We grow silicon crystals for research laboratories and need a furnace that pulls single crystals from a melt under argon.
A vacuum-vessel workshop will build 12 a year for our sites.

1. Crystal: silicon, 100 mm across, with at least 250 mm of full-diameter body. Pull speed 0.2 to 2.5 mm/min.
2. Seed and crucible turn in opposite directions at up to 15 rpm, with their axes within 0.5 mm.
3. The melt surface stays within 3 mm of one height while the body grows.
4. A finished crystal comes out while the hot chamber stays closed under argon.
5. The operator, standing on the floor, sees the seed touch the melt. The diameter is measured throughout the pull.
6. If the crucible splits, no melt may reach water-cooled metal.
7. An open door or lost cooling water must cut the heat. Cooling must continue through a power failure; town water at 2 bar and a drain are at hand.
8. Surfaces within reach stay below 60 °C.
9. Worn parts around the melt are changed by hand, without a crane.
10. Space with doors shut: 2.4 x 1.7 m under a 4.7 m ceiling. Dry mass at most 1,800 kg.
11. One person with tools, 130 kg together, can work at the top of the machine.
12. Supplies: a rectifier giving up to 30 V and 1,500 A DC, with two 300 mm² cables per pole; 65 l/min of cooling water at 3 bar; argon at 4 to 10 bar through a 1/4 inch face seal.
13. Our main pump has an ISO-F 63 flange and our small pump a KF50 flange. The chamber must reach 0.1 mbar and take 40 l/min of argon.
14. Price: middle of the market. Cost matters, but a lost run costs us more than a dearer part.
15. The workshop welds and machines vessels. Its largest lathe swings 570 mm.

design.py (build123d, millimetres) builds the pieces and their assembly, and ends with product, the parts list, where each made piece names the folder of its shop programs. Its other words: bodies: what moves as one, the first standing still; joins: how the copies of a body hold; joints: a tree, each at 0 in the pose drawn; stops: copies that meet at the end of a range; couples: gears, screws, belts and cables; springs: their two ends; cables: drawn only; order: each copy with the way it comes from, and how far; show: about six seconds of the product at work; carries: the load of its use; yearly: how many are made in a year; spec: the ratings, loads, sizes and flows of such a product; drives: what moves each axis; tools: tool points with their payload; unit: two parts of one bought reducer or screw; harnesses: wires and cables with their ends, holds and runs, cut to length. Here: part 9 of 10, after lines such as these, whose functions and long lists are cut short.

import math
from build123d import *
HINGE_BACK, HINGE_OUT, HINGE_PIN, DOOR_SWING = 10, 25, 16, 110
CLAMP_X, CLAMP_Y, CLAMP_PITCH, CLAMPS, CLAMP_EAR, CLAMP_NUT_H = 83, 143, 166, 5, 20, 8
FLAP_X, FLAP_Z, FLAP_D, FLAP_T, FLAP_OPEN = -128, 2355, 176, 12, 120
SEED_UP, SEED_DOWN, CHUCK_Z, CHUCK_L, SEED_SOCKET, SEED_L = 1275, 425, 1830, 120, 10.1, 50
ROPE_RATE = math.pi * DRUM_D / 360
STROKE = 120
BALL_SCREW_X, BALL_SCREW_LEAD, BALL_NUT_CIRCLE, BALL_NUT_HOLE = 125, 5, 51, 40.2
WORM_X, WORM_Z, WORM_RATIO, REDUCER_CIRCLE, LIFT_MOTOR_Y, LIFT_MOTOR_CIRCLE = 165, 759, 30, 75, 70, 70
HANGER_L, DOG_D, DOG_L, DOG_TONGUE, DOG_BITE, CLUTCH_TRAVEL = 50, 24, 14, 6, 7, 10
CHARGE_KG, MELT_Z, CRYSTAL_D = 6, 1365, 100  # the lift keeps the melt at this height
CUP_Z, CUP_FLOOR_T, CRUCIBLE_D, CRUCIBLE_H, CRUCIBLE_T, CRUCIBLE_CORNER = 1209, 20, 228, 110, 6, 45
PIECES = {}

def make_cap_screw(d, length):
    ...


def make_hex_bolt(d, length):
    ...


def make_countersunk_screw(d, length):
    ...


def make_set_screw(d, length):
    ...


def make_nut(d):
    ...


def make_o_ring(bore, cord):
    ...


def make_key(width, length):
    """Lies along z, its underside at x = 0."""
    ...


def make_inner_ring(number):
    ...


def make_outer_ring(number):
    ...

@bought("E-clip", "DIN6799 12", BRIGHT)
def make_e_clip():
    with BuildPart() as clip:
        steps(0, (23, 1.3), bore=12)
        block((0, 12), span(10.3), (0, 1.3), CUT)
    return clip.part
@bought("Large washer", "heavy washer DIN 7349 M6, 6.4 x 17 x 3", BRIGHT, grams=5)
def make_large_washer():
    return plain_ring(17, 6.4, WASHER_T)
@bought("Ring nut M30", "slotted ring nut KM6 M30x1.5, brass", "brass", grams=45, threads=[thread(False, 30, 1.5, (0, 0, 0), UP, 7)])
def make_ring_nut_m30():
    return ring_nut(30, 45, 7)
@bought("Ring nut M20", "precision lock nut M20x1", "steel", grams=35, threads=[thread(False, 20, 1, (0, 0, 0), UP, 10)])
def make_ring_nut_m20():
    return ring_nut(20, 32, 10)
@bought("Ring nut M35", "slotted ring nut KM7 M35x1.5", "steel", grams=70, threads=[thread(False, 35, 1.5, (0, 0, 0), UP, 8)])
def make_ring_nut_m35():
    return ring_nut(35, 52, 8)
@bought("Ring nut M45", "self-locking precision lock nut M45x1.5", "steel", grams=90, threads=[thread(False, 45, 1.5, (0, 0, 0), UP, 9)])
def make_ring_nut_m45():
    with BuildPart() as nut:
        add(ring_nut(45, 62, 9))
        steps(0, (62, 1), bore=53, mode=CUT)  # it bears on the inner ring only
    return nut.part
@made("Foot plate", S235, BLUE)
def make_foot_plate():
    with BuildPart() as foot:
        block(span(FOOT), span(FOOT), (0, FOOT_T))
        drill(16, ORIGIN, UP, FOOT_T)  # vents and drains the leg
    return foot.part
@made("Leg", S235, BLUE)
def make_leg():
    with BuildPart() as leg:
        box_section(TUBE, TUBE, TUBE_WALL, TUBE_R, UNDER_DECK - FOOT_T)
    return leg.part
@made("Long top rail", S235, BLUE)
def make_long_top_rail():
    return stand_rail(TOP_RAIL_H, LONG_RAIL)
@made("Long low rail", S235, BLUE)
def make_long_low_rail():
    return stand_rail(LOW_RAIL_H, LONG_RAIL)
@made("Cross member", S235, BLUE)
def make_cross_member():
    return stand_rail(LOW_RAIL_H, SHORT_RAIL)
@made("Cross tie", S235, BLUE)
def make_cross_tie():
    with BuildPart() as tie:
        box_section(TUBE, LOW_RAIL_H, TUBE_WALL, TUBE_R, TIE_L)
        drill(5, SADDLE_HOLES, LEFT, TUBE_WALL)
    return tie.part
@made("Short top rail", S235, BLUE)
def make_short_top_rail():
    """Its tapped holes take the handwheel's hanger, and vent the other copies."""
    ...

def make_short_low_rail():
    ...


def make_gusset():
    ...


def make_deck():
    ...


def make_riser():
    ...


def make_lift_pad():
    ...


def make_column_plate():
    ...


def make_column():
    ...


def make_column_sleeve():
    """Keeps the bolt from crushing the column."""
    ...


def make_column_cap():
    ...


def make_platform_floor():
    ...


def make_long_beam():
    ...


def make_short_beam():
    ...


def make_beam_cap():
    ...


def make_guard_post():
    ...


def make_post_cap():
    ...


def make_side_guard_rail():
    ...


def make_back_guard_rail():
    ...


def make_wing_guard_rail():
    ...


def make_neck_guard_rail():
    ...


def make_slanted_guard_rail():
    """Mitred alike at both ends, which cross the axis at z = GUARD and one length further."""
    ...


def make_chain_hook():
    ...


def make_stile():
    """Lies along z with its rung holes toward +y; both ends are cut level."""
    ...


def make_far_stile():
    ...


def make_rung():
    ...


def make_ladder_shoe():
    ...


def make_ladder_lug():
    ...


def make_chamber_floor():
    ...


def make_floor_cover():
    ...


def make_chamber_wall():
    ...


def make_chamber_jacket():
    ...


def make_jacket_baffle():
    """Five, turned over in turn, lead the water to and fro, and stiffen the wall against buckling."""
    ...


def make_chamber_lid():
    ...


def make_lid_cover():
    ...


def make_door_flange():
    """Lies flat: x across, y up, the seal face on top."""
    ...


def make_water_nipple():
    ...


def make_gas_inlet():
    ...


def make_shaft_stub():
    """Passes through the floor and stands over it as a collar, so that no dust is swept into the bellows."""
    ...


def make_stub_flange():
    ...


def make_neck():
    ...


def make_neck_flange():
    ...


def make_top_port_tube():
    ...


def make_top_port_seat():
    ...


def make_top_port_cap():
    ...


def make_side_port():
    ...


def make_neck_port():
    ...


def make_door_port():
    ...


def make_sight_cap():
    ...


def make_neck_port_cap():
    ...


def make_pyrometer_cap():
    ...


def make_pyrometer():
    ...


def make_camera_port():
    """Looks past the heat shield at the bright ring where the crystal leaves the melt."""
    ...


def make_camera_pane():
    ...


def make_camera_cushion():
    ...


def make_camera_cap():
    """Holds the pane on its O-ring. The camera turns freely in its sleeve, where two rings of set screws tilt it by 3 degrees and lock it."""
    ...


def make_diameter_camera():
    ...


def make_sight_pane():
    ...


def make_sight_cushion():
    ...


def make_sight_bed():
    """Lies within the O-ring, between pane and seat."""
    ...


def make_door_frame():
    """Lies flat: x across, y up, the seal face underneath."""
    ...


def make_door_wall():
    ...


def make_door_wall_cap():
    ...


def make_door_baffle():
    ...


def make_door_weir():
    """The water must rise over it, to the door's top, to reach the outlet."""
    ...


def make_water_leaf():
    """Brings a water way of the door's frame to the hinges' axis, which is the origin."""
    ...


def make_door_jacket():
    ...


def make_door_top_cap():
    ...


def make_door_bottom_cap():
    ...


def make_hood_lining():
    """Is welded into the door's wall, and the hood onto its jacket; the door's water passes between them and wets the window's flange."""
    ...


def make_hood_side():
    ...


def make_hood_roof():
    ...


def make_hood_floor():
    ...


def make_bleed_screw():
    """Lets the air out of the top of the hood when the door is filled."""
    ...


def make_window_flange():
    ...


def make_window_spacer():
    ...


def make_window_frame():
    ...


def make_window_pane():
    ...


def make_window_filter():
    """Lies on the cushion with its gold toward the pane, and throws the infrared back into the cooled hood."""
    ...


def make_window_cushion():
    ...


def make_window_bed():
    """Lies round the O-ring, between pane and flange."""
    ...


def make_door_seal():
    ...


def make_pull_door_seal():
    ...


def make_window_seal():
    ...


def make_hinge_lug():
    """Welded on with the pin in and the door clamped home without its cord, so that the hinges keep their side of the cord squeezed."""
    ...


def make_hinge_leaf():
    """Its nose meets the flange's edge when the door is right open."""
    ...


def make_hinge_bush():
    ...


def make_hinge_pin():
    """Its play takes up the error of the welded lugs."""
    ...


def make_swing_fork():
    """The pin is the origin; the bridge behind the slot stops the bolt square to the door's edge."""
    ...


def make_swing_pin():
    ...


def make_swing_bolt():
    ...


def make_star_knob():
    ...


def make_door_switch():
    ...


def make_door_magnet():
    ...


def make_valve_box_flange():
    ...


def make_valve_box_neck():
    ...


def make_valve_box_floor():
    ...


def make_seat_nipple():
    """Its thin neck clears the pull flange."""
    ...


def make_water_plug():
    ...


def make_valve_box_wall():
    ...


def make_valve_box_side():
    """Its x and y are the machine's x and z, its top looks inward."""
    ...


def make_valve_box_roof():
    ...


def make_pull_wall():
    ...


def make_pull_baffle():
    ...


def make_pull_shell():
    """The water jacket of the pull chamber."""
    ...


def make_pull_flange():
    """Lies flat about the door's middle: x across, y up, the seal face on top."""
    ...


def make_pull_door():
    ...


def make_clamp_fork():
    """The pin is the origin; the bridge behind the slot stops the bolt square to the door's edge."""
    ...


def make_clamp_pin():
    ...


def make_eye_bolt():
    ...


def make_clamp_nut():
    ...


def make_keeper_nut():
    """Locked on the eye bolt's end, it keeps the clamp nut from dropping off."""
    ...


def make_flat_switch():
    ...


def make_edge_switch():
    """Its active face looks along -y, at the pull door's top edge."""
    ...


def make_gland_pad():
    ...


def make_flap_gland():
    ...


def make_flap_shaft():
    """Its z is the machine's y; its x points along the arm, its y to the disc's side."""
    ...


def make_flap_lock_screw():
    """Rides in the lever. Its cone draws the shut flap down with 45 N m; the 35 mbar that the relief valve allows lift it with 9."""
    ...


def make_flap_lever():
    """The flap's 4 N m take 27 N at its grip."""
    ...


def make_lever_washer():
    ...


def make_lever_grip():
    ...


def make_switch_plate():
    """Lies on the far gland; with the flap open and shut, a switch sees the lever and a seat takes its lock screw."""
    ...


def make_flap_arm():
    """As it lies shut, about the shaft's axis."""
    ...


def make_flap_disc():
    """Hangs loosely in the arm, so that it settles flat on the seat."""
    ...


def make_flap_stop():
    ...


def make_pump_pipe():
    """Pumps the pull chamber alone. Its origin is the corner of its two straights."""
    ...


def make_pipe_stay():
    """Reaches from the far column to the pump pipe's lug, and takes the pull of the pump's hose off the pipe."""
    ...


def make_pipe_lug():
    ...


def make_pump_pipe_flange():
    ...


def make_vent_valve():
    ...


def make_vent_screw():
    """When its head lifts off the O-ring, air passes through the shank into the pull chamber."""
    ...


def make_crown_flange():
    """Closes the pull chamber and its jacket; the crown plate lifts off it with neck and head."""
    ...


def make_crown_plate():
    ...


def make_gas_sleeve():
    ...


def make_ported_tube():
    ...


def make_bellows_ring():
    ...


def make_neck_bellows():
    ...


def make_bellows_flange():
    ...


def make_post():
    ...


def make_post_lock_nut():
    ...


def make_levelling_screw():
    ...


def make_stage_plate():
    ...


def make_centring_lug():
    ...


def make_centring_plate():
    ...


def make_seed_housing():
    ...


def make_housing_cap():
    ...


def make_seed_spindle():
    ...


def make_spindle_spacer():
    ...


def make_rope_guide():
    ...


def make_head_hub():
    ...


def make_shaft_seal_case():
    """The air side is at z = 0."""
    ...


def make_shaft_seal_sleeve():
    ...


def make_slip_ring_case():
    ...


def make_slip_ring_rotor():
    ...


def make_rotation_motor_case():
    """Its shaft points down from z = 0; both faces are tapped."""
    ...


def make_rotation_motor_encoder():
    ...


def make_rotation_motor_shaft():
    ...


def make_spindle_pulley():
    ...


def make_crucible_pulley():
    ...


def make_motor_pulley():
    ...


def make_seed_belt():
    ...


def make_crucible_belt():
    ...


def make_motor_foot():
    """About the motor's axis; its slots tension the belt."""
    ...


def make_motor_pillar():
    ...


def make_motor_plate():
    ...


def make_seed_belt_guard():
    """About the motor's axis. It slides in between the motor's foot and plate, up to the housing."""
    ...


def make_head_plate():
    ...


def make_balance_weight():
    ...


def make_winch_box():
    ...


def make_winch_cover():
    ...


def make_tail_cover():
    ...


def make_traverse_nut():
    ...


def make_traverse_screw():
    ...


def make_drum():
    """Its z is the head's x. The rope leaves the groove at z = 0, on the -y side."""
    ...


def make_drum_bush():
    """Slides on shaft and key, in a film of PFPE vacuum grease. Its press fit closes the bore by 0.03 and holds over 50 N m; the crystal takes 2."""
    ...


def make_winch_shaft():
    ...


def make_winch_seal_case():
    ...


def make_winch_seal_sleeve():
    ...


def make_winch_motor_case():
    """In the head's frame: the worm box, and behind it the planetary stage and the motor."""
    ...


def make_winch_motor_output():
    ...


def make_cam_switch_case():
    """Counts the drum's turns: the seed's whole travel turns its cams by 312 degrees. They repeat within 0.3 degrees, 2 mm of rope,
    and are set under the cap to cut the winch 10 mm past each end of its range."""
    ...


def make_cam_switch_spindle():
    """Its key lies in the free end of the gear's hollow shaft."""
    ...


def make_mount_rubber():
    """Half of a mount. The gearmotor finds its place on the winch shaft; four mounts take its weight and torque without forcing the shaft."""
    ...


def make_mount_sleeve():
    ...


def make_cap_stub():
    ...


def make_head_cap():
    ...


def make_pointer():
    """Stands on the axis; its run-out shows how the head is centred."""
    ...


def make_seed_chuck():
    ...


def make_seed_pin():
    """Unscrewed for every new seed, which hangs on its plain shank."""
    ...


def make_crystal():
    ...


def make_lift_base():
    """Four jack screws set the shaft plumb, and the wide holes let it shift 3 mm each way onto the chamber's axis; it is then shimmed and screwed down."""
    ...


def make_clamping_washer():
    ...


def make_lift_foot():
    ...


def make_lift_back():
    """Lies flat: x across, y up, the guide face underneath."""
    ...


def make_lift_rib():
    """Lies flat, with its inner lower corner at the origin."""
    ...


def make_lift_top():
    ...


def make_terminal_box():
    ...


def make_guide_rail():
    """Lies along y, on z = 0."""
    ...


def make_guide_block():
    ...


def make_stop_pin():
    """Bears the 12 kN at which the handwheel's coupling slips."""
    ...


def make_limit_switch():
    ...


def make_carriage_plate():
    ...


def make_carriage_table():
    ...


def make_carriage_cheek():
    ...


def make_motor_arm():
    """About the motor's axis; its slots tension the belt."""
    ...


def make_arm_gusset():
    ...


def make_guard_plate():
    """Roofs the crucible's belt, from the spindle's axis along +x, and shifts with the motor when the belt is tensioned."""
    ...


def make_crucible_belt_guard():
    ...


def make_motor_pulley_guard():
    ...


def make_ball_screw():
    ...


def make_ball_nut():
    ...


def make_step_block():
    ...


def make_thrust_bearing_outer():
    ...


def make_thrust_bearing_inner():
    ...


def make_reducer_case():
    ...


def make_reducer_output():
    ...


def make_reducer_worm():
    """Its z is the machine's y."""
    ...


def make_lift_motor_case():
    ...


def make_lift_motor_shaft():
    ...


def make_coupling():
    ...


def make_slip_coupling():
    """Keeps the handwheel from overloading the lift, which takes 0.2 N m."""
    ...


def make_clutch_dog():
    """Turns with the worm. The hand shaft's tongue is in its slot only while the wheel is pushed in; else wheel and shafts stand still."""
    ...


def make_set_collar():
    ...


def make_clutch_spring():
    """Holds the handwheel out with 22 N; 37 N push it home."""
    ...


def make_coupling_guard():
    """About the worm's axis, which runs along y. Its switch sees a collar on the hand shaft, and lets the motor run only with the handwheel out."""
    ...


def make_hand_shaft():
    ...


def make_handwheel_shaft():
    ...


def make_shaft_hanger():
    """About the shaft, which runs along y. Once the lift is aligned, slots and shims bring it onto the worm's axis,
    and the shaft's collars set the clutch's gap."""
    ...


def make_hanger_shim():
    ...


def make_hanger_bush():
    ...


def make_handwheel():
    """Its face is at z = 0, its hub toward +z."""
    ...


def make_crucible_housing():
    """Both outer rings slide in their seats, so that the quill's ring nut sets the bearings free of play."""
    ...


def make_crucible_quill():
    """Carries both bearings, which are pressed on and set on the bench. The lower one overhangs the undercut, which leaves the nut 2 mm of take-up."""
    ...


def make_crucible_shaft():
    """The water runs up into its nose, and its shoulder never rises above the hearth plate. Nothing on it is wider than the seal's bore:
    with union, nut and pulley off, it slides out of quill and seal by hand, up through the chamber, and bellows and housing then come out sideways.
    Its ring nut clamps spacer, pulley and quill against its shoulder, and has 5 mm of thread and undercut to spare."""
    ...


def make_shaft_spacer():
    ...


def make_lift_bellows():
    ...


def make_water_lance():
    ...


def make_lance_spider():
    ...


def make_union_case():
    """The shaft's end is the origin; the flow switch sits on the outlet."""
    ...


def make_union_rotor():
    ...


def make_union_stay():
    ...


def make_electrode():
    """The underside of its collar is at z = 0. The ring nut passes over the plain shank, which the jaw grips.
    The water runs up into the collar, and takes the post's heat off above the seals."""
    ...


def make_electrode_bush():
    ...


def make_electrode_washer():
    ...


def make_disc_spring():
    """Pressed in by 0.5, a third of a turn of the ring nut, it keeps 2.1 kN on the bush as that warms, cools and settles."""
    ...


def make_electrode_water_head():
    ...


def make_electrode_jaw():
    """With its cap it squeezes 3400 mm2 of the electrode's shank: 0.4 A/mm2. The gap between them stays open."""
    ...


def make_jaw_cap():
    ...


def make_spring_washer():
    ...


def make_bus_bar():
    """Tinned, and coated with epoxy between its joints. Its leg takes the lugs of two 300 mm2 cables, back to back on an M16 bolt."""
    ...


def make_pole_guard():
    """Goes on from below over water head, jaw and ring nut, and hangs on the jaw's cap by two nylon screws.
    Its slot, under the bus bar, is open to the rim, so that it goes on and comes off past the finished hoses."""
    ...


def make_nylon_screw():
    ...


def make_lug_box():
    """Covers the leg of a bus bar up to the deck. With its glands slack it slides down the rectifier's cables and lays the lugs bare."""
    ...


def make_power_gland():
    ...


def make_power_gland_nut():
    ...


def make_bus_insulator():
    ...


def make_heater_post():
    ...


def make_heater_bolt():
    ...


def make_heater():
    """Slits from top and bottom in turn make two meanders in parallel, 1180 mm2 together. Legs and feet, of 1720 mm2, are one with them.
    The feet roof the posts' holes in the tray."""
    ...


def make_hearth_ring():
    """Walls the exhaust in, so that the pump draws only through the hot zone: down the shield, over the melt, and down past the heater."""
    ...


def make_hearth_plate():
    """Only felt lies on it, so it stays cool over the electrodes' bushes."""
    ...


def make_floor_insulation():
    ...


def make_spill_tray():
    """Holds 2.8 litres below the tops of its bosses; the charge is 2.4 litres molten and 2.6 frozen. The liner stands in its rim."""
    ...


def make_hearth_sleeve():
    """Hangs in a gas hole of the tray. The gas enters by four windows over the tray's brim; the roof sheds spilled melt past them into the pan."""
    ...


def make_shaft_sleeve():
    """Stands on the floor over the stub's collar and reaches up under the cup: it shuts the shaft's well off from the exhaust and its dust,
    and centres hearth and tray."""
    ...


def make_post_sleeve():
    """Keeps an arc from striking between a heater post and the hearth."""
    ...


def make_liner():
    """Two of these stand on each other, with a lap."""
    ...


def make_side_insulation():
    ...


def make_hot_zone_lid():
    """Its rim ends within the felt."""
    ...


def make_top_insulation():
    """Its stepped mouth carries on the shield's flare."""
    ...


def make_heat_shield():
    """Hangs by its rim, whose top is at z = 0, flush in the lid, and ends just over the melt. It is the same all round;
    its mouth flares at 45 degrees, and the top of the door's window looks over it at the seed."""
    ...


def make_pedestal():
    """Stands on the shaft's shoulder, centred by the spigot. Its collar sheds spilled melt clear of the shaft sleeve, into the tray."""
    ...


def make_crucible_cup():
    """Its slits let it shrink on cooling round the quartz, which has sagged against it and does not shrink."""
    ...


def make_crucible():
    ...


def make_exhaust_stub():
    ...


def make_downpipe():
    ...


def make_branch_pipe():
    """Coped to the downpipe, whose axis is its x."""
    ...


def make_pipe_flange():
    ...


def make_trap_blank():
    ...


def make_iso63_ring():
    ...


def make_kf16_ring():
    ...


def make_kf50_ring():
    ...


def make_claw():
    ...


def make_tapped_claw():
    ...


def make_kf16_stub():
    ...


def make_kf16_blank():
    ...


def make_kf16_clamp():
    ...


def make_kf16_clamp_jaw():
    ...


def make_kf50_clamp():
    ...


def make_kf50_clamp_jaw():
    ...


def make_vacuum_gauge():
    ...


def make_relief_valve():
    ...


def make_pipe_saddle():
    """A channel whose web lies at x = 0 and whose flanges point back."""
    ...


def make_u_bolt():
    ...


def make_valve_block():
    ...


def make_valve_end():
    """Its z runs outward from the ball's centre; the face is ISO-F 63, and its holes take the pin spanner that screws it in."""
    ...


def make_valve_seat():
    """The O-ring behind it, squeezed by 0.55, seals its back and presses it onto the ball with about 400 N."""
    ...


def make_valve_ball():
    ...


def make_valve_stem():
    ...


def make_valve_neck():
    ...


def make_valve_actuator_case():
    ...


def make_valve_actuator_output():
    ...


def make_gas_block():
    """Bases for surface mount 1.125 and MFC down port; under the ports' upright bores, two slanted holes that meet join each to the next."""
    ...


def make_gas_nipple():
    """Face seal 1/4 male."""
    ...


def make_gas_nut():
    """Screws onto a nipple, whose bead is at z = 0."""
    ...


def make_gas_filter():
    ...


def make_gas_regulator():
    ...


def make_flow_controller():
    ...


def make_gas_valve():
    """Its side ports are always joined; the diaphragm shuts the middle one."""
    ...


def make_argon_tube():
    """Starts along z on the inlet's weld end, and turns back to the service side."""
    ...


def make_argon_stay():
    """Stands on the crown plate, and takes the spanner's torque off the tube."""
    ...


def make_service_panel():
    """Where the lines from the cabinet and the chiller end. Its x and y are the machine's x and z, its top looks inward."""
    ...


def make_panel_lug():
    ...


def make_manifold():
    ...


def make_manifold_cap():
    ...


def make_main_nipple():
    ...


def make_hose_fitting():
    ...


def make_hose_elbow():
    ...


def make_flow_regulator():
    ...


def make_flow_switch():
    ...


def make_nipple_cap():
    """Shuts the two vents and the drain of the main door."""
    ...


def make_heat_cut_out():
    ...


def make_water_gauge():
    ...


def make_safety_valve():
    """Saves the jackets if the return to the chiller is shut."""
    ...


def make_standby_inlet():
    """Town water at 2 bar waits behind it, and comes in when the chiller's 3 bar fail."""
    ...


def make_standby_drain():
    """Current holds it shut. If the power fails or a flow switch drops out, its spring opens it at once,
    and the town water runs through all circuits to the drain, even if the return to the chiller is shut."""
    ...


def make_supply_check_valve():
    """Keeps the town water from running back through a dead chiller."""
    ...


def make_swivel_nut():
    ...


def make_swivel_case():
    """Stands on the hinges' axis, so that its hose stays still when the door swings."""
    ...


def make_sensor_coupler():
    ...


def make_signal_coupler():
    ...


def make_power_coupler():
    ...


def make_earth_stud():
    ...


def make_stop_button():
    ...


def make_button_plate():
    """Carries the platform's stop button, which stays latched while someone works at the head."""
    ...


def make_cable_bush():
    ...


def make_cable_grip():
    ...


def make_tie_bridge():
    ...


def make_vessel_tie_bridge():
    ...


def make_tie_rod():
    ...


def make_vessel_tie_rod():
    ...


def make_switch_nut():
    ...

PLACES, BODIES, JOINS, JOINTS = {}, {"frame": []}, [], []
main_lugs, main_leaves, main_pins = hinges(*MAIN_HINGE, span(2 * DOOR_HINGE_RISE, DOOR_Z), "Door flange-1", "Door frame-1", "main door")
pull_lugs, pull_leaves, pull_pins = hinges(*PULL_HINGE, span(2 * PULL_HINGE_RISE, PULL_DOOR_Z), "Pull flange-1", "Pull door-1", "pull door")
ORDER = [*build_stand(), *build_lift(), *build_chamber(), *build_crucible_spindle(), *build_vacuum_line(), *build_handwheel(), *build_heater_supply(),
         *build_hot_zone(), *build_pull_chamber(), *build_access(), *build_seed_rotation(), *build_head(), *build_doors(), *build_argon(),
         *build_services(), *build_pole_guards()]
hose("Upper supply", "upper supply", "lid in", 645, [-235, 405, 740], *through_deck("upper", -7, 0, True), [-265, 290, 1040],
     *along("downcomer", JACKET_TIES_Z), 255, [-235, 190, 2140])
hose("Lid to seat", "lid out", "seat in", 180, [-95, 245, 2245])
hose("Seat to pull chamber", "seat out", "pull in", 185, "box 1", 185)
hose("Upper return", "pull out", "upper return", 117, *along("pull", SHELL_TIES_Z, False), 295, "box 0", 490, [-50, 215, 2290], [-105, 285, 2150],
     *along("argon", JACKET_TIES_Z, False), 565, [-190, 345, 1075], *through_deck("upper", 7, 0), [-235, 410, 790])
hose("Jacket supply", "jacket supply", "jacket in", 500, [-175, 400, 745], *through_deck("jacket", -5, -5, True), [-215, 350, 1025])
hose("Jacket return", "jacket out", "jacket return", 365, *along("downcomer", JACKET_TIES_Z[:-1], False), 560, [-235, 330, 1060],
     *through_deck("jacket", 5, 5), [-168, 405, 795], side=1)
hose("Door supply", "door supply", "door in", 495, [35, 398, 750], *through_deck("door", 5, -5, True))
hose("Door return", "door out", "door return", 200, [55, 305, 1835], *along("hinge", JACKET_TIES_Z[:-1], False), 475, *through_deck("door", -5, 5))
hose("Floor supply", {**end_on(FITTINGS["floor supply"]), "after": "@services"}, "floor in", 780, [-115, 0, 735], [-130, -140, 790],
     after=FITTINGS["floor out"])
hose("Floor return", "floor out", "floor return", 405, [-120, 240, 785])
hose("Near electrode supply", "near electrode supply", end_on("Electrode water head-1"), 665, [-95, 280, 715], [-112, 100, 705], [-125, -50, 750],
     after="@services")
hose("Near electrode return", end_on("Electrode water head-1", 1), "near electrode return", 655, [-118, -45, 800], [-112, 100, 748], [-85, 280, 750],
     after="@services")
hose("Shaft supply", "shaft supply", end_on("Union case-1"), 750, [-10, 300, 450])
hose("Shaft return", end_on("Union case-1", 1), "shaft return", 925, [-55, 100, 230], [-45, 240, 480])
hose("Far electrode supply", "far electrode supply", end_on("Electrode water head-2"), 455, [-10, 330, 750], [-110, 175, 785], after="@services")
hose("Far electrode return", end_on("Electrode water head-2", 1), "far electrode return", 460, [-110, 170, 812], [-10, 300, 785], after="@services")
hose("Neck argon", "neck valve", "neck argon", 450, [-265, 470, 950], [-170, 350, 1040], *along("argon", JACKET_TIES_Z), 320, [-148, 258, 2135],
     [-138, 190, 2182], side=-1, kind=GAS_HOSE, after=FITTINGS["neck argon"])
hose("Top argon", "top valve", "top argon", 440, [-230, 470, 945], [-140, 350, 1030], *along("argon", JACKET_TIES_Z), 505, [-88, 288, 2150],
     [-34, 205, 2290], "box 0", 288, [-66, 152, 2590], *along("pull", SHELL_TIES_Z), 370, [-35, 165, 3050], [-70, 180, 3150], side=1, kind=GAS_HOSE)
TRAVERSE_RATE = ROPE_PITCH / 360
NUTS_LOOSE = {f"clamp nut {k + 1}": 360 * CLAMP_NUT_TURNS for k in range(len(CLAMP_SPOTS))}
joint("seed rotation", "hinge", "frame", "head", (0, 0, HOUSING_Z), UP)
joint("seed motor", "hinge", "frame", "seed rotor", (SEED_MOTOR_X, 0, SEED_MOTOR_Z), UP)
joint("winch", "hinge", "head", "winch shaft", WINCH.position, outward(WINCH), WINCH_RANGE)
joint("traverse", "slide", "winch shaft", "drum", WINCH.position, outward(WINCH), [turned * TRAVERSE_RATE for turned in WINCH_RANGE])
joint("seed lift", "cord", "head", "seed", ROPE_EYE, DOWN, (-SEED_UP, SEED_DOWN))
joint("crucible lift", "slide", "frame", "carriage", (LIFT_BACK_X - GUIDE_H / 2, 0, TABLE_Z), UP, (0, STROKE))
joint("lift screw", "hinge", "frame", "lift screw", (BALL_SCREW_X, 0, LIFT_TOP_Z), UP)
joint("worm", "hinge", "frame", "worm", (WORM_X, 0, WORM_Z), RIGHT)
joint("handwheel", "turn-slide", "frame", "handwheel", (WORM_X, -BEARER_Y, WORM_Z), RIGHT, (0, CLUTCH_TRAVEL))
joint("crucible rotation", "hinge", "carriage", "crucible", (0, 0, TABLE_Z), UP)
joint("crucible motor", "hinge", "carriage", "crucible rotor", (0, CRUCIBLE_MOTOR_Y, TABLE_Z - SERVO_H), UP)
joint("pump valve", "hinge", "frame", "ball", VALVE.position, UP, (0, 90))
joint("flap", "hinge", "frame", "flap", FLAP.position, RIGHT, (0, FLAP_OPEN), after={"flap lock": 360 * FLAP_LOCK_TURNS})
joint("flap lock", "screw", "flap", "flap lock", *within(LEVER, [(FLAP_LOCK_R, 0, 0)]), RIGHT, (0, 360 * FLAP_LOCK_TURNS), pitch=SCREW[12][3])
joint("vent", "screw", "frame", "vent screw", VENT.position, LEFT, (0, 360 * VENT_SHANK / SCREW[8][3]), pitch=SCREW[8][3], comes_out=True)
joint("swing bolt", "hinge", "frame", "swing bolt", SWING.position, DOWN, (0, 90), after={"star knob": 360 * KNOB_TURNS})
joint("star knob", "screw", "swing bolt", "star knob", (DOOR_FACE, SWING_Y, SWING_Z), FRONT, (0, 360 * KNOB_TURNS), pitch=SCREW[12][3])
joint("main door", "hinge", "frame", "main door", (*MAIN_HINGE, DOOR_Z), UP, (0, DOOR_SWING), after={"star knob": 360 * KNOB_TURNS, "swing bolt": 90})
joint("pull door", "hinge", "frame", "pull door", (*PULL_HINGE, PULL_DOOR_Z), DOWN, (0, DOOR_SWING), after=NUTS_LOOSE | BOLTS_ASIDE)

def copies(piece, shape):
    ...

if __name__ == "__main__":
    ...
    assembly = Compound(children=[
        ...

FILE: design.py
        *copies("Short low rail", make_short_low_rail()),  # Short low rail
        *copies("Gusset", make_gusset()),  # Gusset
        *copies("Deck", make_deck()),  # Deck
        *copies("Riser", make_riser()),  # Riser
        *copies("Lift pad", make_lift_pad()),  # Lift pad
        *copies("Column plate", make_column_plate()),  # Column plate
        *copies("Column", make_column()),  # Column
        *copies("Column sleeve", make_column_sleeve()),  # Column sleeve
        *copies("Column cap", make_column_cap()),  # Column cap
        *copies("Platform floor", make_platform_floor()),  # Platform floor
        *copies("Long beam", make_long_beam()),  # Long beam
        *copies("Short beam", make_short_beam()),  # Short beam
        *copies("Beam cap", make_beam_cap()),  # Beam cap
        *copies("Guard post", make_guard_post()),  # Guard post
        *copies("Post cap", make_post_cap()),  # Post cap
        *copies("Side guard rail", make_side_guard_rail()),  # Side guard rail
        *copies("Back guard rail", make_back_guard_rail()),  # Back guard rail
        *copies("Wing guard rail", make_wing_guard_rail()),  # Wing guard rail
        *copies("Neck guard rail", make_neck_guard_rail()),  # Neck guard rail
        *copies("Slanted guard rail", make_slanted_guard_rail()),  # Slanted guard rail
        *copies("Chain hook", make_chain_hook()),  # Chain hook
        *copies("Stile", make_stile()),  # Stile
        *copies("Far stile", make_far_stile()),  # Far stile
        *copies("Rung", make_rung()),  # Rung
        *copies("Ladder shoe", make_ladder_shoe()),  # Ladder shoe
        *copies("Ladder lug", make_ladder_lug()),  # Ladder lug
        *copies("Chamber floor", make_chamber_floor()),  # Chamber floor
        *copies("Floor cover", make_floor_cover()),  # Floor cover
        *copies("Chamber wall", make_chamber_wall()),  # Chamber wall
        *copies("Chamber jacket", make_chamber_jacket()),  # Chamber jacket
        *copies("Jacket baffle", make_jacket_baffle()),  # Jacket baffle
        *copies("Chamber lid", make_chamber_lid()),  # Chamber lid
        *copies("Lid cover", make_lid_cover()),  # Lid cover
        *copies("Door flange", make_door_flange()),  # Door flange
        *copies("Water nipple", make_water_nipple()),  # Water nipple
        *copies("Gas inlet", make_gas_inlet()),  # Gas inlet
        *copies("Shaft stub", make_shaft_stub()),  # Shaft stub
        *copies("Stub flange", make_stub_flange()),  # Stub flange
        *copies("Neck", make_neck()),  # Neck
        *copies("Neck flange", make_neck_flange()),  # Neck flange
        *copies("Top port tube", make_top_port_tube()),  # Top port tube
        *copies("Top port seat", make_top_port_seat()),  # Top port seat
        *copies("Top port cap", make_top_port_cap()),  # Top port cap
        *copies("Side port", make_side_port()),  # Side port
        *copies("Neck port", make_neck_port()),  # Neck port
        *copies("Door port", make_door_port()),  # Door port
        *copies("Sight cap", make_sight_cap()),  # Sight cap
        *copies("Neck port cap", make_neck_port_cap()),  # Neck port cap
        *copies("Pyrometer cap", make_pyrometer_cap()),  # Pyrometer cap
        *copies("Pyrometer", make_pyrometer()),  # Pyrometer
        *copies("Camera port", make_camera_port()),  # Camera port
        *copies("Camera pane", make_camera_pane()),  # Camera pane
        *copies("Camera cushion", make_camera_cushion()),  # Camera cushion
        *copies("Camera cap", make_camera_cap()),  # Camera cap
        *copies("Diameter camera", make_diameter_camera()),  # Diameter camera
        *copies("Sight pane", make_sight_pane()),  # Sight pane
        *copies("Sight cushion", make_sight_cushion()),  # Sight cushion
        *copies("Sight bed", make_sight_bed()),  # Sight bed
        *copies("Door frame", make_door_frame()),  # Door frame
        *copies("Door wall", make_door_wall()),  # Door wall
        *copies("Door wall cap", make_door_wall_cap()),  # Door wall cap
        *copies("Door baffle", make_door_baffle()),  # Door baffle
        *copies("Door weir", make_door_weir()),  # Door weir
        *copies("Water leaf", make_water_leaf()),  # Water leaf
        *copies("Door jacket", make_door_jacket()),  # Door jacket
        *copies("Door top cap", make_door_top_cap()),  # Door top cap
        *copies("Door bottom cap", make_door_bottom_cap()),  # Door bottom cap
        *copies("Hood lining", make_hood_lining()),  # Hood lining
        *copies("Hood side", make_hood_side()),  # Hood side
        *copies("Hood roof", make_hood_roof()),  # Hood roof
        *copies("Hood floor", make_hood_floor()),  # Hood floor
        *copies("Bleed screw", make_bleed_screw()),  # Bleed screw
        *copies("Window flange", make_window_flange()),  # Window flange
        *copies("Window spacer", make_window_spacer()),  # Window spacer
        *copies("Window frame", make_window_frame()),  # Window frame
        *copies("Window pane", make_window_pane()),  # Window pane
        *copies("Window filter", make_window_filter()),  # Window filter
        *copies("Window cushion", make_window_cushion()),  # Window cushion
        *copies("Window bed", make_window_bed()),  # Window bed
        *copies("Door seal", make_door_seal()),  # Door seal
        *copies("Pull door seal", make_pull_door_seal()),  # Pull door seal
        *copies("Window seal", make_window_seal()),  # Window seal
        *copies("Hinge lug", make_hinge_lug()),  # Hinge lug
        *copies("Hinge leaf", make_hinge_leaf()),  # Hinge leaf
        *copies("Hinge bush", make_hinge_bush()),  # Hinge bush
        *copies("Hinge pin", make_hinge_pin()),  # Hinge pin
        *copies("Swing fork", make_swing_fork()),  # Swing fork
        *copies("Swing pin", make_swing_pin()),  # Swing pin
        *copies("Swing bolt", make_swing_bolt()),  # Swing bolt
        *copies("Star knob", make_star_knob()),  # Star knob
        *copies("Door switch", make_door_switch()),  # Door switch
        *copies("Door magnet", make_door_magnet()),  # Door magnet
        *copies("Valve box flange", make_valve_box_flange()),  # Valve box flange
        *copies("Valve box neck", make_valve_box_neck()),  # Valve box neck
        *copies("Valve box floor", make_valve_box_floor()),  # Valve box floor
        *copies("Seat nipple", make_seat_nipple()),  # Seat nipple
        *copies("Water plug", make_water_plug()),  # Water plug
        *copies("Valve box wall", make_valve_box_wall()),  # Valve box wall
        *copies("Valve box side", make_valve_box_side()),  # Valve box side
        *copies("Valve box roof", make_valve_box_roof()),  # Valve box roof
        *copies("Pull wall", make_pull_wall()),  # Pull wall
        *copies("Pull baffle", make_pull_baffle()),  # Pull baffle
        *copies("Pull shell", make_pull_shell()),  # Pull shell
        *copies("Pull flange", make_pull_flange()),  # Pull flange
        *copies("Pull door", make_pull_door()),  # Pull door
        *copies("Clamp fork", make_clamp_fork()),  # Clamp fork
        *copies("Clamp pin", make_clamp_pin()),  # Clamp pin
        *copies("Eye bolt", make_eye_bolt()),  # Eye bolt
        *copies("Clamp nut", make_clamp_nut()),  # Clamp nut
        *copies("Keeper nut", make_keeper_nut()),  # Keeper nut
        *copies("Flat switch", make_flat_switch()),  # Flat switch
        *copies("Edge switch", make_edge_switch()),  # Edge switch
        *copies("Gland pad", make_gland_pad()),  # Gland pad
        *copies("Flap gland", make_flap_gland()),  # Flap gland
        *copies("Flap shaft", make_flap_shaft()),  # Flap shaft
        *copies("Flap lock screw", make_flap_lock_screw()),  # Flap lock screw
        *copies("Flap lever", make_flap_lever()),  # Flap lever
        *copies("Lever washer", make_lever_washer()),  # Lever washer
        *copies("Lever grip", make_lever_grip()),  # Lever grip
        *copies("Switch plate", make_switch_plate()),  # Switch plate
        *copies("Flap arm", make_flap_arm()),  # Flap arm
        *copies("Flap disc", make_flap_disc()),  # Flap disc
        *copies("Flap stop", make_flap_stop()),  # Flap stop
        *copies("Pump pipe", make_pump_pipe()),  # Pump pipe
        *copies("Pipe stay", make_pipe_stay()),  # Pipe stay
        *copies("Pipe lug", make_pipe_lug()),  # Pipe lug
        *copies("Pump pipe flange", make_pump_pipe_flange()),  # Pump pipe flange
        *copies("Vent valve", make_vent_valve()),  # Vent valve
        *copies("Vent screw", make_vent_screw()),  # Vent screw
        *copies("Crown flange", make_crown_flange()),  # Crown flange
        *copies("Crown plate", make_crown_plate()),  # Crown plate
        *copies("Gas sleeve", make_gas_sleeve()),  # Gas sleeve
        *copies("Ported tube", make_ported_tube()),  # Ported tube
        *copies("Bellows ring", make_bellows_ring()),  # Bellows ring
        *copies("Neck bellows", make_neck_bellows()),  # Neck bellows
        *copies("Bellows flange", make_bellows_flange()),  # Bellows flange
        *copies("Post", make_post()),  # Post
        *copies("Post lock nut", make_post_lock_nut()),  # Post lock nut
        *copies("Levelling screw", make_levelling_screw()),  # Levelling screw
        *copies("Stage plate", make_stage_plate()),  # Stage plate
        *copies("Centring lug", make_centring_lug()),  # Centring lug
        *copies("Centring plate", make_centring_plate()),  # Centring plate
        *copies("Seed housing", make_seed_housing()),  # Seed housing
        *copies("Housing cap", make_housing_cap()),  # Housing cap
        *copies("Seed spindle", make_seed_spindle()),  # Seed spindle
        *copies("Spindle spacer", make_spindle_spacer()),  # Spindle spacer
        *copies("Rope guide", make_rope_guide()),  # Rope guide
        *copies("Head hub", make_head_hub()),  # Head hub
        *copies("Shaft seal case", make_shaft_seal_case()),  # Shaft seal case
        *copies("Shaft seal sleeve", make_shaft_seal_sleeve()),  # Shaft seal sleeve
        *copies("Slip ring case", make_slip_ring_case()),  # Slip ring case
        *copies("Slip ring rotor", make_slip_ring_rotor()),  # Slip ring rotor
        *copies("Rotation motor case", make_rotation_motor_case()),  # Rotation motor case
        *copies("Rotation motor encoder", make_rotation_motor_encoder()),  # Rotation motor encoder
        *copies("Rotation motor shaft", make_rotation_motor_shaft()),  # Rotation motor shaft
        *copies("Spindle pulley", make_spindle_pulley()),  # Spindle pulley
        *copies("Crucible pulley", make_crucible_pulley()),  # Crucible pulley
        *copies("Motor pulley", make_motor_pulley()),  # Motor pulley
        *copies("Seed belt", make_seed_belt()),  # Seed belt
        *copies("Crucible belt", make_crucible_belt()),  # Crucible belt
        *copies("Motor foot", make_motor_foot()),  # Motor foot
        *copies("Motor pillar", make_motor_pillar()),  # Motor pillar
        *copies("Motor plate", make_motor_plate()),  # Motor plate
        *copies("Seed belt guard", make_seed_belt_guard()),  # Seed belt guard
        *copies("Head plate", make_head_plate()),  # Head plate
        *copies("Balance weight", make_balance_weight()),  # Balance weight
        *copies("Winch box", make_winch_box()),  # Winch box
        *copies("Winch cover", make_winch_cover()),  # Winch cover
        *copies("Tail cover", make_tail_cover()),  # Tail cover
        *copies("Traverse nut", make_traverse_nut()),  # Traverse nut
        *copies("Traverse screw", make_traverse_screw()),  # Traverse screw
        *copies("Drum", make_drum()),  # Drum
        *copies("Drum bush", make_drum_bush()),  # Drum bush
        *copies("Winch shaft", make_winch_shaft()),  # Winch shaft
        *copies("Winch seal case", make_winch_seal_case()),  # Winch seal case
        *copies("Winch seal sleeve", make_winch_seal_sleeve()),  # Winch seal sleeve
        *copies("Winch motor case", make_winch_motor_case()),  # Winch motor case
        *copies("Winch motor output", make_winch_motor_output()),  # Winch motor output
        *copies("Cam switch case", make_cam_switch_case()),  # Cam switch case
        *copies("Cam switch spindle", make_cam_switch_spindle()),  # Cam switch spindle
        *copies("Mount rubber", make_mount_rubber()),  # Mount rubber
        *copies("Mount sleeve", make_mount_sleeve()),  # Mount sleeve
        *copies("Cap stub", make_cap_stub()),  # Cap stub
        *copies("Head cap", make_head_cap()),  # Head cap
        *copies("Pointer", make_pointer()),  # Pointer
        *copies("Seed chuck", make_seed_chuck()),  # Seed chuck
        *copies("Seed pin", make_seed_pin()),  # Seed pin
        *copies("Crystal", make_crystal()),  # Crystal
        *copies("Lift base", make_lift_base()),  # Lift base
        *copies("Clamping washer", make_clamping_washer()),  # Clamping washer
        *copies("Lift foot", make_lift_foot()),  # Lift foot
        *copies("Lift back", make_lift_back()),  # Lift back
        *copies("Lift rib", make_lift_rib()),  # Lift rib
        *copies("Lift top", make_lift_top()),  # Lift top
        *copies("Terminal box", make_terminal_box()),  # Terminal box
        *copies("Guide rail", make_guide_rail()),  # Guide rail
        *copies("Guide block", make_guide_block()),  # Guide block
        *copies("Stop pin", make_stop_pin()),  # Stop pin
        *copies("Limit switch", make_limit_switch()),  # Limit switch
        *copies("Carriage plate", make_carriage_plate()),  # Carriage plate
        *copies("Carriage table", make_carriage_table()),  # Carriage table
        *copies("Carriage cheek", make_carriage_cheek()),  # Carriage cheek
        *copies("Motor arm", make_motor_arm()),  # Motor arm
        *copies("Arm gusset", make_arm_gusset()),  # Arm gusset
        *copies("Guard plate", make_guard_plate()),  # Guard plate
        *copies("Crucible belt guard", make_crucible_belt_guard()),  # Crucible belt guard
        *copies("Motor pulley guard", make_motor_pulley_guard()),  # Motor pulley guard
        *copies("Ball screw", make_ball_screw()),  # Ball screw
        *copies("Ball nut", make_ball_nut()),  # Ball nut
        *copies("Step block", make_step_block()),  # Step block
        *copies("Thrust bearing outer", make_thrust_bearing_outer()),  # Thrust bearing outer
        *copies("Thrust bearing inner", make_thrust_bearing_inner()),  # Thrust bearing inner
        *copies("Reducer case", make_reducer_case()),  # Reducer case
        *copies("Reducer output", make_reducer_output()),  # Reducer output
        *copies("Reducer worm", make_reducer_worm()),  # Reducer worm
        *copies("Lift motor case", make_lift_motor_case()),  # Lift motor case
        *copies("Lift motor shaft", make_lift_motor_shaft()),  # Lift motor shaft
        *copies("Coupling", make_coupling()),  # Coupling
        *copies("Slip coupling", make_slip_coupling()),  # Slip coupling
        *copies("Clutch dog", make_clutch_dog()),  # Clutch dog
        *copies("Set collar", make_set_collar()),  # Set collar
        *copies("Clutch spring", make_clutch_spring()),  # Clutch spring
        *copies("Coupling guard", make_coupling_guard()),  # Coupling guard
        *copies("Hand shaft", make_hand_shaft()),  # Hand shaft
        *copies("Handwheel shaft", make_handwheel_shaft()),  # Handwheel shaft
        *copies("Shaft hanger", make_shaft_hanger()),  # Shaft hanger
        *copies("Hanger shim", make_hanger_shim()),  # Hanger shim
        *copies("Hanger bush", make_hanger_bush()),  # Hanger bush
        *copies("Handwheel", make_handwheel()),  # Handwheel
        *copies("Crucible housing", make_crucible_housing()),  # Crucible housing
        *copies("Crucible quill", make_crucible_quill()),  # Crucible quill
        *copies("Crucible shaft", make_crucible_shaft()),  # Crucible shaft
        *copies("Shaft spacer", make_shaft_spacer()),  # Shaft spacer
        *copies("Lift bellows", make_lift_bellows()),  # Lift bellows
        *copies("Water lance", make_water_lance()),  # Water lance
        *copies("Lance spider", make_lance_spider()),  # Lance spider
        *copies("Union case", make_union_case()),  # Union case
        *copies("Union rotor", make_union_rotor()),  # Union rotor
        *copies("Union stay", make_union_stay()),  # Union stay
        *copies("Electrode", make_electrode()),  # Electrode
        *copies("Electrode bush", make_electrode_bush()),  # Electrode bush
        *copies("Electrode washer", make_electrode_washer()),  # Electrode washer
        *copies("Disc spring", make_disc_spring()),  # Disc spring

        *copies("Electrode water head", make_electrode_water_head()),  # Electrode water head
        *copies("Electrode jaw", make_electrode_jaw()),  # Electrode jaw
        *copies("Jaw cap", make_jaw_cap()),  # Jaw cap
        *copies("Spring washer", make_spring_washer()),  # Spring washer
        *copies("Bus bar", make_bus_bar()),  # Bus bar
        *copies("Pole guard", make_pole_guard()),  # Pole guard
        *copies("Nylon screw", make_nylon_screw()),  # Nylon screw
        *copies("Lug box", make_lug_box()),  # Lug box
        *copies("Power gland", make_power_gland()),  # Power gland
        *copies("Power gland nut", make_power_gland_nut()),  # Power gland nut
        *copies("Bus insulator", make_bus_insulator()),  # Bus insulator
        *copies("Heater post", make_heater_post()),  # Heater post
        *copies("Heater bolt", make_heater_bolt()),  # Heater bolt
        *copies("Heater", make_heater()),  # Heater
        *copies("Hearth ring", make_hearth_ring()),  # Hearth ring
        *copies("Hearth plate", make_hearth_plate()),  # Hearth plate
        *copies("Floor insulation", make_floor_insulation()),  # Floor insulation
        *copies("Spill tray", make_spill_tray()),  # Spill tray
        *copies("Hearth sleeve", make_hearth_sleeve()),  # Hearth sleeve
        *copies("Shaft sleeve", make_shaft_sleeve()),  # Shaft sleeve
        *copies("Post sleeve", make_post_sleeve()),  # Post sleeve
        *copies("Liner", make_liner()),  # Liner
        *copies("Side insulation", make_side_insulation()),  # Side insulation
        *copies("Hot zone lid", make_hot_zone_lid()),  # Hot zone lid
        *copies("Top insulation", make_top_insulation()),  # Top insulation
        *copies("Heat shield", make_heat_shield()),  # Heat shield
        *copies("Pedestal", make_pedestal()),  # Pedestal
        *copies("Crucible cup", make_crucible_cup()),  # Crucible cup
        *copies("Crucible", make_crucible()),  # Crucible
        *copies("Exhaust stub", make_exhaust_stub()),  # Exhaust stub
        *copies("Downpipe", make_downpipe()),  # Downpipe
        *copies("Branch pipe", make_branch_pipe()),  # Branch pipe
        *copies("Pipe flange", make_pipe_flange()),  # Pipe flange
        *copies("Trap blank", make_trap_blank()),  # Trap blank
        *copies("ISO63 ring", make_iso63_ring()),  # ISO63 ring
        *copies("KF16 ring", make_kf16_ring()),  # KF16 ring
        *copies("KF50 ring", make_kf50_ring()),  # KF50 ring
        *copies("Claw", make_claw()),  # Claw
        *copies("Tapped claw", make_tapped_claw()),  # Tapped claw
        *copies("KF16 stub", make_kf16_stub()),  # KF16 stub
        *copies("KF16 blank", make_kf16_blank()),  # KF16 blank
        *copies("KF16 clamp", make_kf16_clamp()),  # KF16 clamp
        *copies("KF16 clamp jaw", make_kf16_clamp_jaw()),  # KF16 clamp jaw
        *copies("KF50 clamp", make_kf50_clamp()),  # KF50 clamp
        *copies("KF50 clamp jaw", make_kf50_clamp_jaw()),  # KF50 clamp jaw
        *copies("Vacuum gauge", make_vacuum_gauge()),  # Vacuum gauge
        *copies("Relief valve", make_relief_valve()),  # Relief valve
        *copies("Pipe saddle", make_pipe_saddle()),  # Pipe saddle
        *copies("U-bolt", make_u_bolt()),  # U-bolt
        *copies("Valve block", make_valve_block()),  # Valve block
        *copies("Valve end", make_valve_end()),  # Valve end
        *copies("Valve seat", make_valve_seat()),  # Valve seat
        *copies("Valve ball", make_valve_ball()),  # Valve ball
        *copies("Valve stem", make_valve_stem()),  # Valve stem
        *copies("Valve neck", make_valve_neck()),  # Valve neck
        *copies("Valve actuator case", make_valve_actuator_case()),  # Valve actuator case
        *copies("Valve actuator output", make_valve_actuator_output()),  # Valve actuator output
        *copies("Gas block", make_gas_block()),  # Gas block
        *copies("Gas nipple", make_gas_nipple()),  # Gas nipple
        *copies("Gas nut", make_gas_nut()),  # Gas nut
        *copies("Gas filter", make_gas_filter()),  # Gas filter
        *copies("Gas regulator", make_gas_regulator()),  # Gas regulator
        *copies("Flow controller", make_flow_controller()),  # Flow controller
        *copies("Gas valve", make_gas_valve()),  # Gas valve
        *copies("Argon tube", make_argon_tube()),  # Argon tube
        *copies("Argon stay", make_argon_stay()),  # Argon stay
        *copies("Service panel", make_service_panel()),  # Service panel
        *copies("Panel lug", make_panel_lug()),  # Panel lug
        *copies("Manifold", make_manifold()),  # Manifold
        *copies("Manifold cap", make_manifold_cap()),  # Manifold cap
        *copies("Main nipple", make_main_nipple()),  # Main nipple
        *copies("Hose fitting", make_hose_fitting()),  # Hose fitting
        *copies("Hose elbow", make_hose_elbow()),  # Hose elbow
        *copies("Flow regulator", make_flow_regulator()),  # Flow regulator
        *copies("Flow switch", make_flow_switch()),  # Flow switch
        *copies("Nipple cap", make_nipple_cap()),  # Nipple cap
        *copies("Heat cut-out", make_heat_cut_out()),  # Heat cut-out
        *copies("Water gauge", make_water_gauge()),  # Water gauge
        *copies("Safety valve", make_safety_valve()),  # Safety valve
        *copies("Standby inlet", make_standby_inlet()),  # Standby inlet
        *copies("Standby drain", make_standby_drain()),  # Standby drain
        *copies("Supply check valve", make_supply_check_valve()),  # Supply check valve
        *copies("Swivel nut", make_swivel_nut()),  # Swivel nut
        *copies("Swivel case", make_swivel_case()),  # Swivel case
        *copies("Sensor coupler", make_sensor_coupler()),  # Sensor coupler
        *copies("Signal coupler", make_signal_coupler()),  # Signal coupler
        *copies("Power coupler", make_power_coupler()),  # Power coupler
        *copies("Earth stud", make_earth_stud()),  # Earth stud
        *copies("Stop button", make_stop_button()),  # Stop button
        *copies("Button plate", make_button_plate()),  # Button plate
        *copies("Cable bush", make_cable_bush()),  # Cable bush
        *copies("Cable grip", make_cable_grip()),  # Cable grip
        *copies("Tie bridge", make_tie_bridge()),  # Tie bridge
        *copies("Vessel tie bridge", make_vessel_tie_bridge()),  # Vessel tie bridge
        *copies("Tie rod", make_tie_rod()),  # Tie rod
        *copies("Vessel tie rod", make_vessel_tie_rod()),  # Vessel tie rod
        *copies("Switch nut", make_switch_nut()),  # Switch nut
        *copies("Bearing 6002 inner", make_inner_ring(6002)),  # Bearing 6002 inner
        *copies("Bearing 6002 outer", make_outer_ring(6002)),  # Bearing 6002 outer
        *copies("Bearing 6004 inner", make_inner_ring(6004)),  # Bearing 6004 inner
        *copies("Bearing 6004 outer", make_outer_ring(6004)),  # Bearing 6004 outer
        *copies("Bearing 6008 inner", make_inner_ring(6008)),  # Bearing 6008 inner
        *copies("Bearing 6008 outer", make_outer_ring(6008)),  # Bearing 6008 outer
        *copies("Bearing 6009 inner", make_inner_ring(6009)),  # Bearing 6009 inner
        *copies("Bearing 6009 outer", make_outer_ring(6009)),  # Bearing 6009 outer
        *copies("Cap screw M4x8", make_cap_screw(4, 8)),  # Cap screw M4x8
        *copies("Cap screw M4x16", make_cap_screw(4, 16)),  # Cap screw M4x16
        *copies("Cap screw M5x12", make_cap_screw(5, 12)),  # Cap screw M5x12
        *copies("Cap screw M5x20", make_cap_screw(5, 20)),  # Cap screw M5x20
        *copies("Cap screw M5x25", make_cap_screw(5, 25)),  # Cap screw M5x25
        *copies("Cap screw M6x16", make_cap_screw(6, 16)),  # Cap screw M6x16
        *copies("Cap screw M6x20", make_cap_screw(6, 20)),  # Cap screw M6x20
        *copies("Cap screw M6x30", make_cap_screw(6, 30)),  # Cap screw M6x30
        *copies("Cap screw M6x35", make_cap_screw(6, 35)),  # Cap screw M6x35
        *copies("Cap screw M8x20", make_cap_screw(8, 20)),  # Cap screw M8x20
        *copies("Cap screw M8x25", make_cap_screw(8, 25)),  # Cap screw M8x25
        *copies("Cap screw M8x35", make_cap_screw(8, 35)),  # Cap screw M8x35
        *copies("Cap screw M10x25", make_cap_screw(10, 25)),  # Cap screw M10x25
        *copies("Cap screw M10x45", make_cap_screw(10, 45)),  # Cap screw M10x45
        *copies("Cap screw M12x30", make_cap_screw(12, 30)),  # Cap screw M12x30
        *copies("Countersunk screw M5x16", make_countersunk_screw(5, 16)),  # Countersunk screw M5x16
        *copies("Countersunk screw M12x25", make_countersunk_screw(12, 25)),  # Countersunk screw M12x25
        *copies("Hex bolt M6x20", make_hex_bolt(6, 20)),  # Hex bolt M6x20
        *copies("Hex bolt M12x110", make_hex_bolt(12, 110)),  # Hex bolt M12x110
        *copies("Key 5x56", make_key(5, 56)),  # Key 5x56
        *copies("Key 6x32", make_key(6, 32)),  # Key 6x32
        *copies("Nut M6", make_nut(6)),  # Nut M6
        *copies("Nut M8", make_nut(8)),  # Nut M8
        *copies("O-ring 10x2.5", make_o_ring(10, 2.5)),  # O-ring 10x2.5
        *copies("O-ring 16x2.5", make_o_ring(16, 2.5)),  # O-ring 16x2.5
        *copies("O-ring 19x2.5", make_o_ring(19, 2.5)),  # O-ring 19x2.5
        *copies("O-ring 31x2.5", make_o_ring(31, 2.5)),  # O-ring 31x2.5
        *copies("O-ring 36x3", make_o_ring(36, 3)),  # O-ring 36x3
        *copies("O-ring 43x3", make_o_ring(43, 3)),  # O-ring 43x3
        *copies("O-ring 55x3", make_o_ring(55, 3)),  # O-ring 55x3
        *copies("O-ring 78x3", make_o_ring(78, 3)),  # O-ring 78x3
        *copies("O-ring 88x2.5", make_o_ring(88, 2.5)),  # O-ring 88x2.5
        *copies("O-ring 110x5", make_o_ring(110, 5)),  # O-ring 110x5
        *copies("O-ring 158x5", make_o_ring(158, 5)),  # O-ring 158x5
        *copies("Set screw M4x6", make_set_screw(4, 6)),  # Set screw M4x6
        *copies("Set screw M6x10", make_set_screw(6, 10)),  # Set screw M6x10
        *copies("Set screw M6x20", make_set_screw(6, 20)),  # Set screw M6x20
        *copies("Set screw M8x16", make_set_screw(8, 16)),  # Set screw M8x16
        *copies("Set screw M8x40", make_set_screw(8, 40)),  # Set screw M8x40
    ])

product = {
    "name": "Single crystal growth furnace",
    "yearly": 12,

    "pieces": PIECES,
    "bodies": BODIES,
    "joins": JOINS,
    "joints": JOINTS,
    "stops": [
        {"joint": "crucible lift", "at": 0, "between": ["Carriage plate-1", "Stop pin-1"]},
        {"joint": "crucible lift", "at": STROKE, "between": ["Carriage plate-1", "Stop pin-2"]},
        {"joint": "handwheel.slide", "at": 0, "between": ["Set collar-2", "Shaft hanger-1"]},
        {"joint": "handwheel.slide", "at": CLUTCH_TRAVEL, "between": ["Hand shaft-1", "Clutch dog-1"]},
        {"joint": "flap", "at": 0, "between": ["Flap arm-1", "Flap stop-1"]},
        {"joint": "flap", "at": FLAP_OPEN, "between": ["Flap disc-1", "Valve box floor-1"]},
        {"joint": "swing bolt", "at": 90, "between": ["Swing bolt-1", "Swing fork-1"]},
        *[{"joint": f"eye bolt {k}", "at": 90, "between": [f"Eye bolt-{k}", f"Clamp fork-{k}"]} for k in range(1, 2 * CLAMPS + 1)],
        *[{"joint": nut, "at": loose, "between": [f"Clamp nut-{k}", f"Keeper nut-{k}"]} for k, (nut, loose) in enumerate(NUTS_LOOSE.items(), 1)],
        {"joint": "main door", "at": 0, "between": ["Door frame-1", "Door flange-1"]},
        {"joint": "main door", "at": DOOR_SWING, "between": ["Hinge leaf-1", "Door flange-1"]},
        {"joint": "pull door", "at": 0, "between": ["Pull door-1", "Pull flange-1"]},
        {"joint": "pull door", "at": DOOR_SWING, "between": ["Hinge leaf-3", "Pull flange-1"]},
    ],
    "couples": [
        {"follows": "seed motor", "drive": "seed rotation", "between": ["Motor pulley-2", "Spindle pulley-1"], "belt": "Seed belt-1"},
        {"follows": "traverse", "drive": "winch", "ratio": TRAVERSE_RATE, "between": ["Traverse nut-1", "Traverse screw-1"]},
        {"follows": "seed lift", "drive": "winch", "ratio": -ROPE_RATE, "drum": "Drum-1"},
        {"follows": "lift screw", "drive": "crucible lift", "ratio": -360 / BALL_SCREW_LEAD, "between": ["Ball screw-1", "Ball nut-1"], "unit": True},
        {"follows": "worm", "drive": "lift screw", "ratio": WORM_RATIO, "between": ["Reducer worm-1", "Reducer output-1"], "unit": True},
        {"follows": "crucible motor", "drive": "crucible rotation", "between": ["Motor pulley-1", "Crucible pulley-1"], "belt": "Crucible belt-1"},
    ],
    "drives": [
        {"joint": "seed rotation", "by": ["Rotation motor case-2", "Rotation motor shaft-2"], "rated": 5, "peak": 15, "speed": 180},
        {"joint": "winch", "by": ["Winch motor case-1", "Winch motor output-1"], "rated": 30, "peak": 45, "speed": 12, "brake": True},
        {"joint": "crucible lift", "by": ["Lift motor case-1", "Lift motor shaft-1"], "rated": 3000, "peak": 5000, "speed": 0.5, "brake": True},
        {"joint": "crucible rotation", "by": ["Rotation motor case-1", "Rotation motor shaft-1"], "rated": 5, "peak": 15, "speed": 120},
        {"joint": "pump valve", "by": ["Valve actuator case-1", "Valve actuator output-1"], "rated": 50, "peak": 60, "speed": 6},
    ],
    "tools": [{"on": "Seed chuck-1", "at": [0, 0, CHUCK_Z], "payload_kg": 8},
              {"on": "Crucible-1", "at": [0, 0, CUP_Z + CUP_FLOOR_T + CRUCIBLE_T], "payload_kg": CHARGE_KG}],
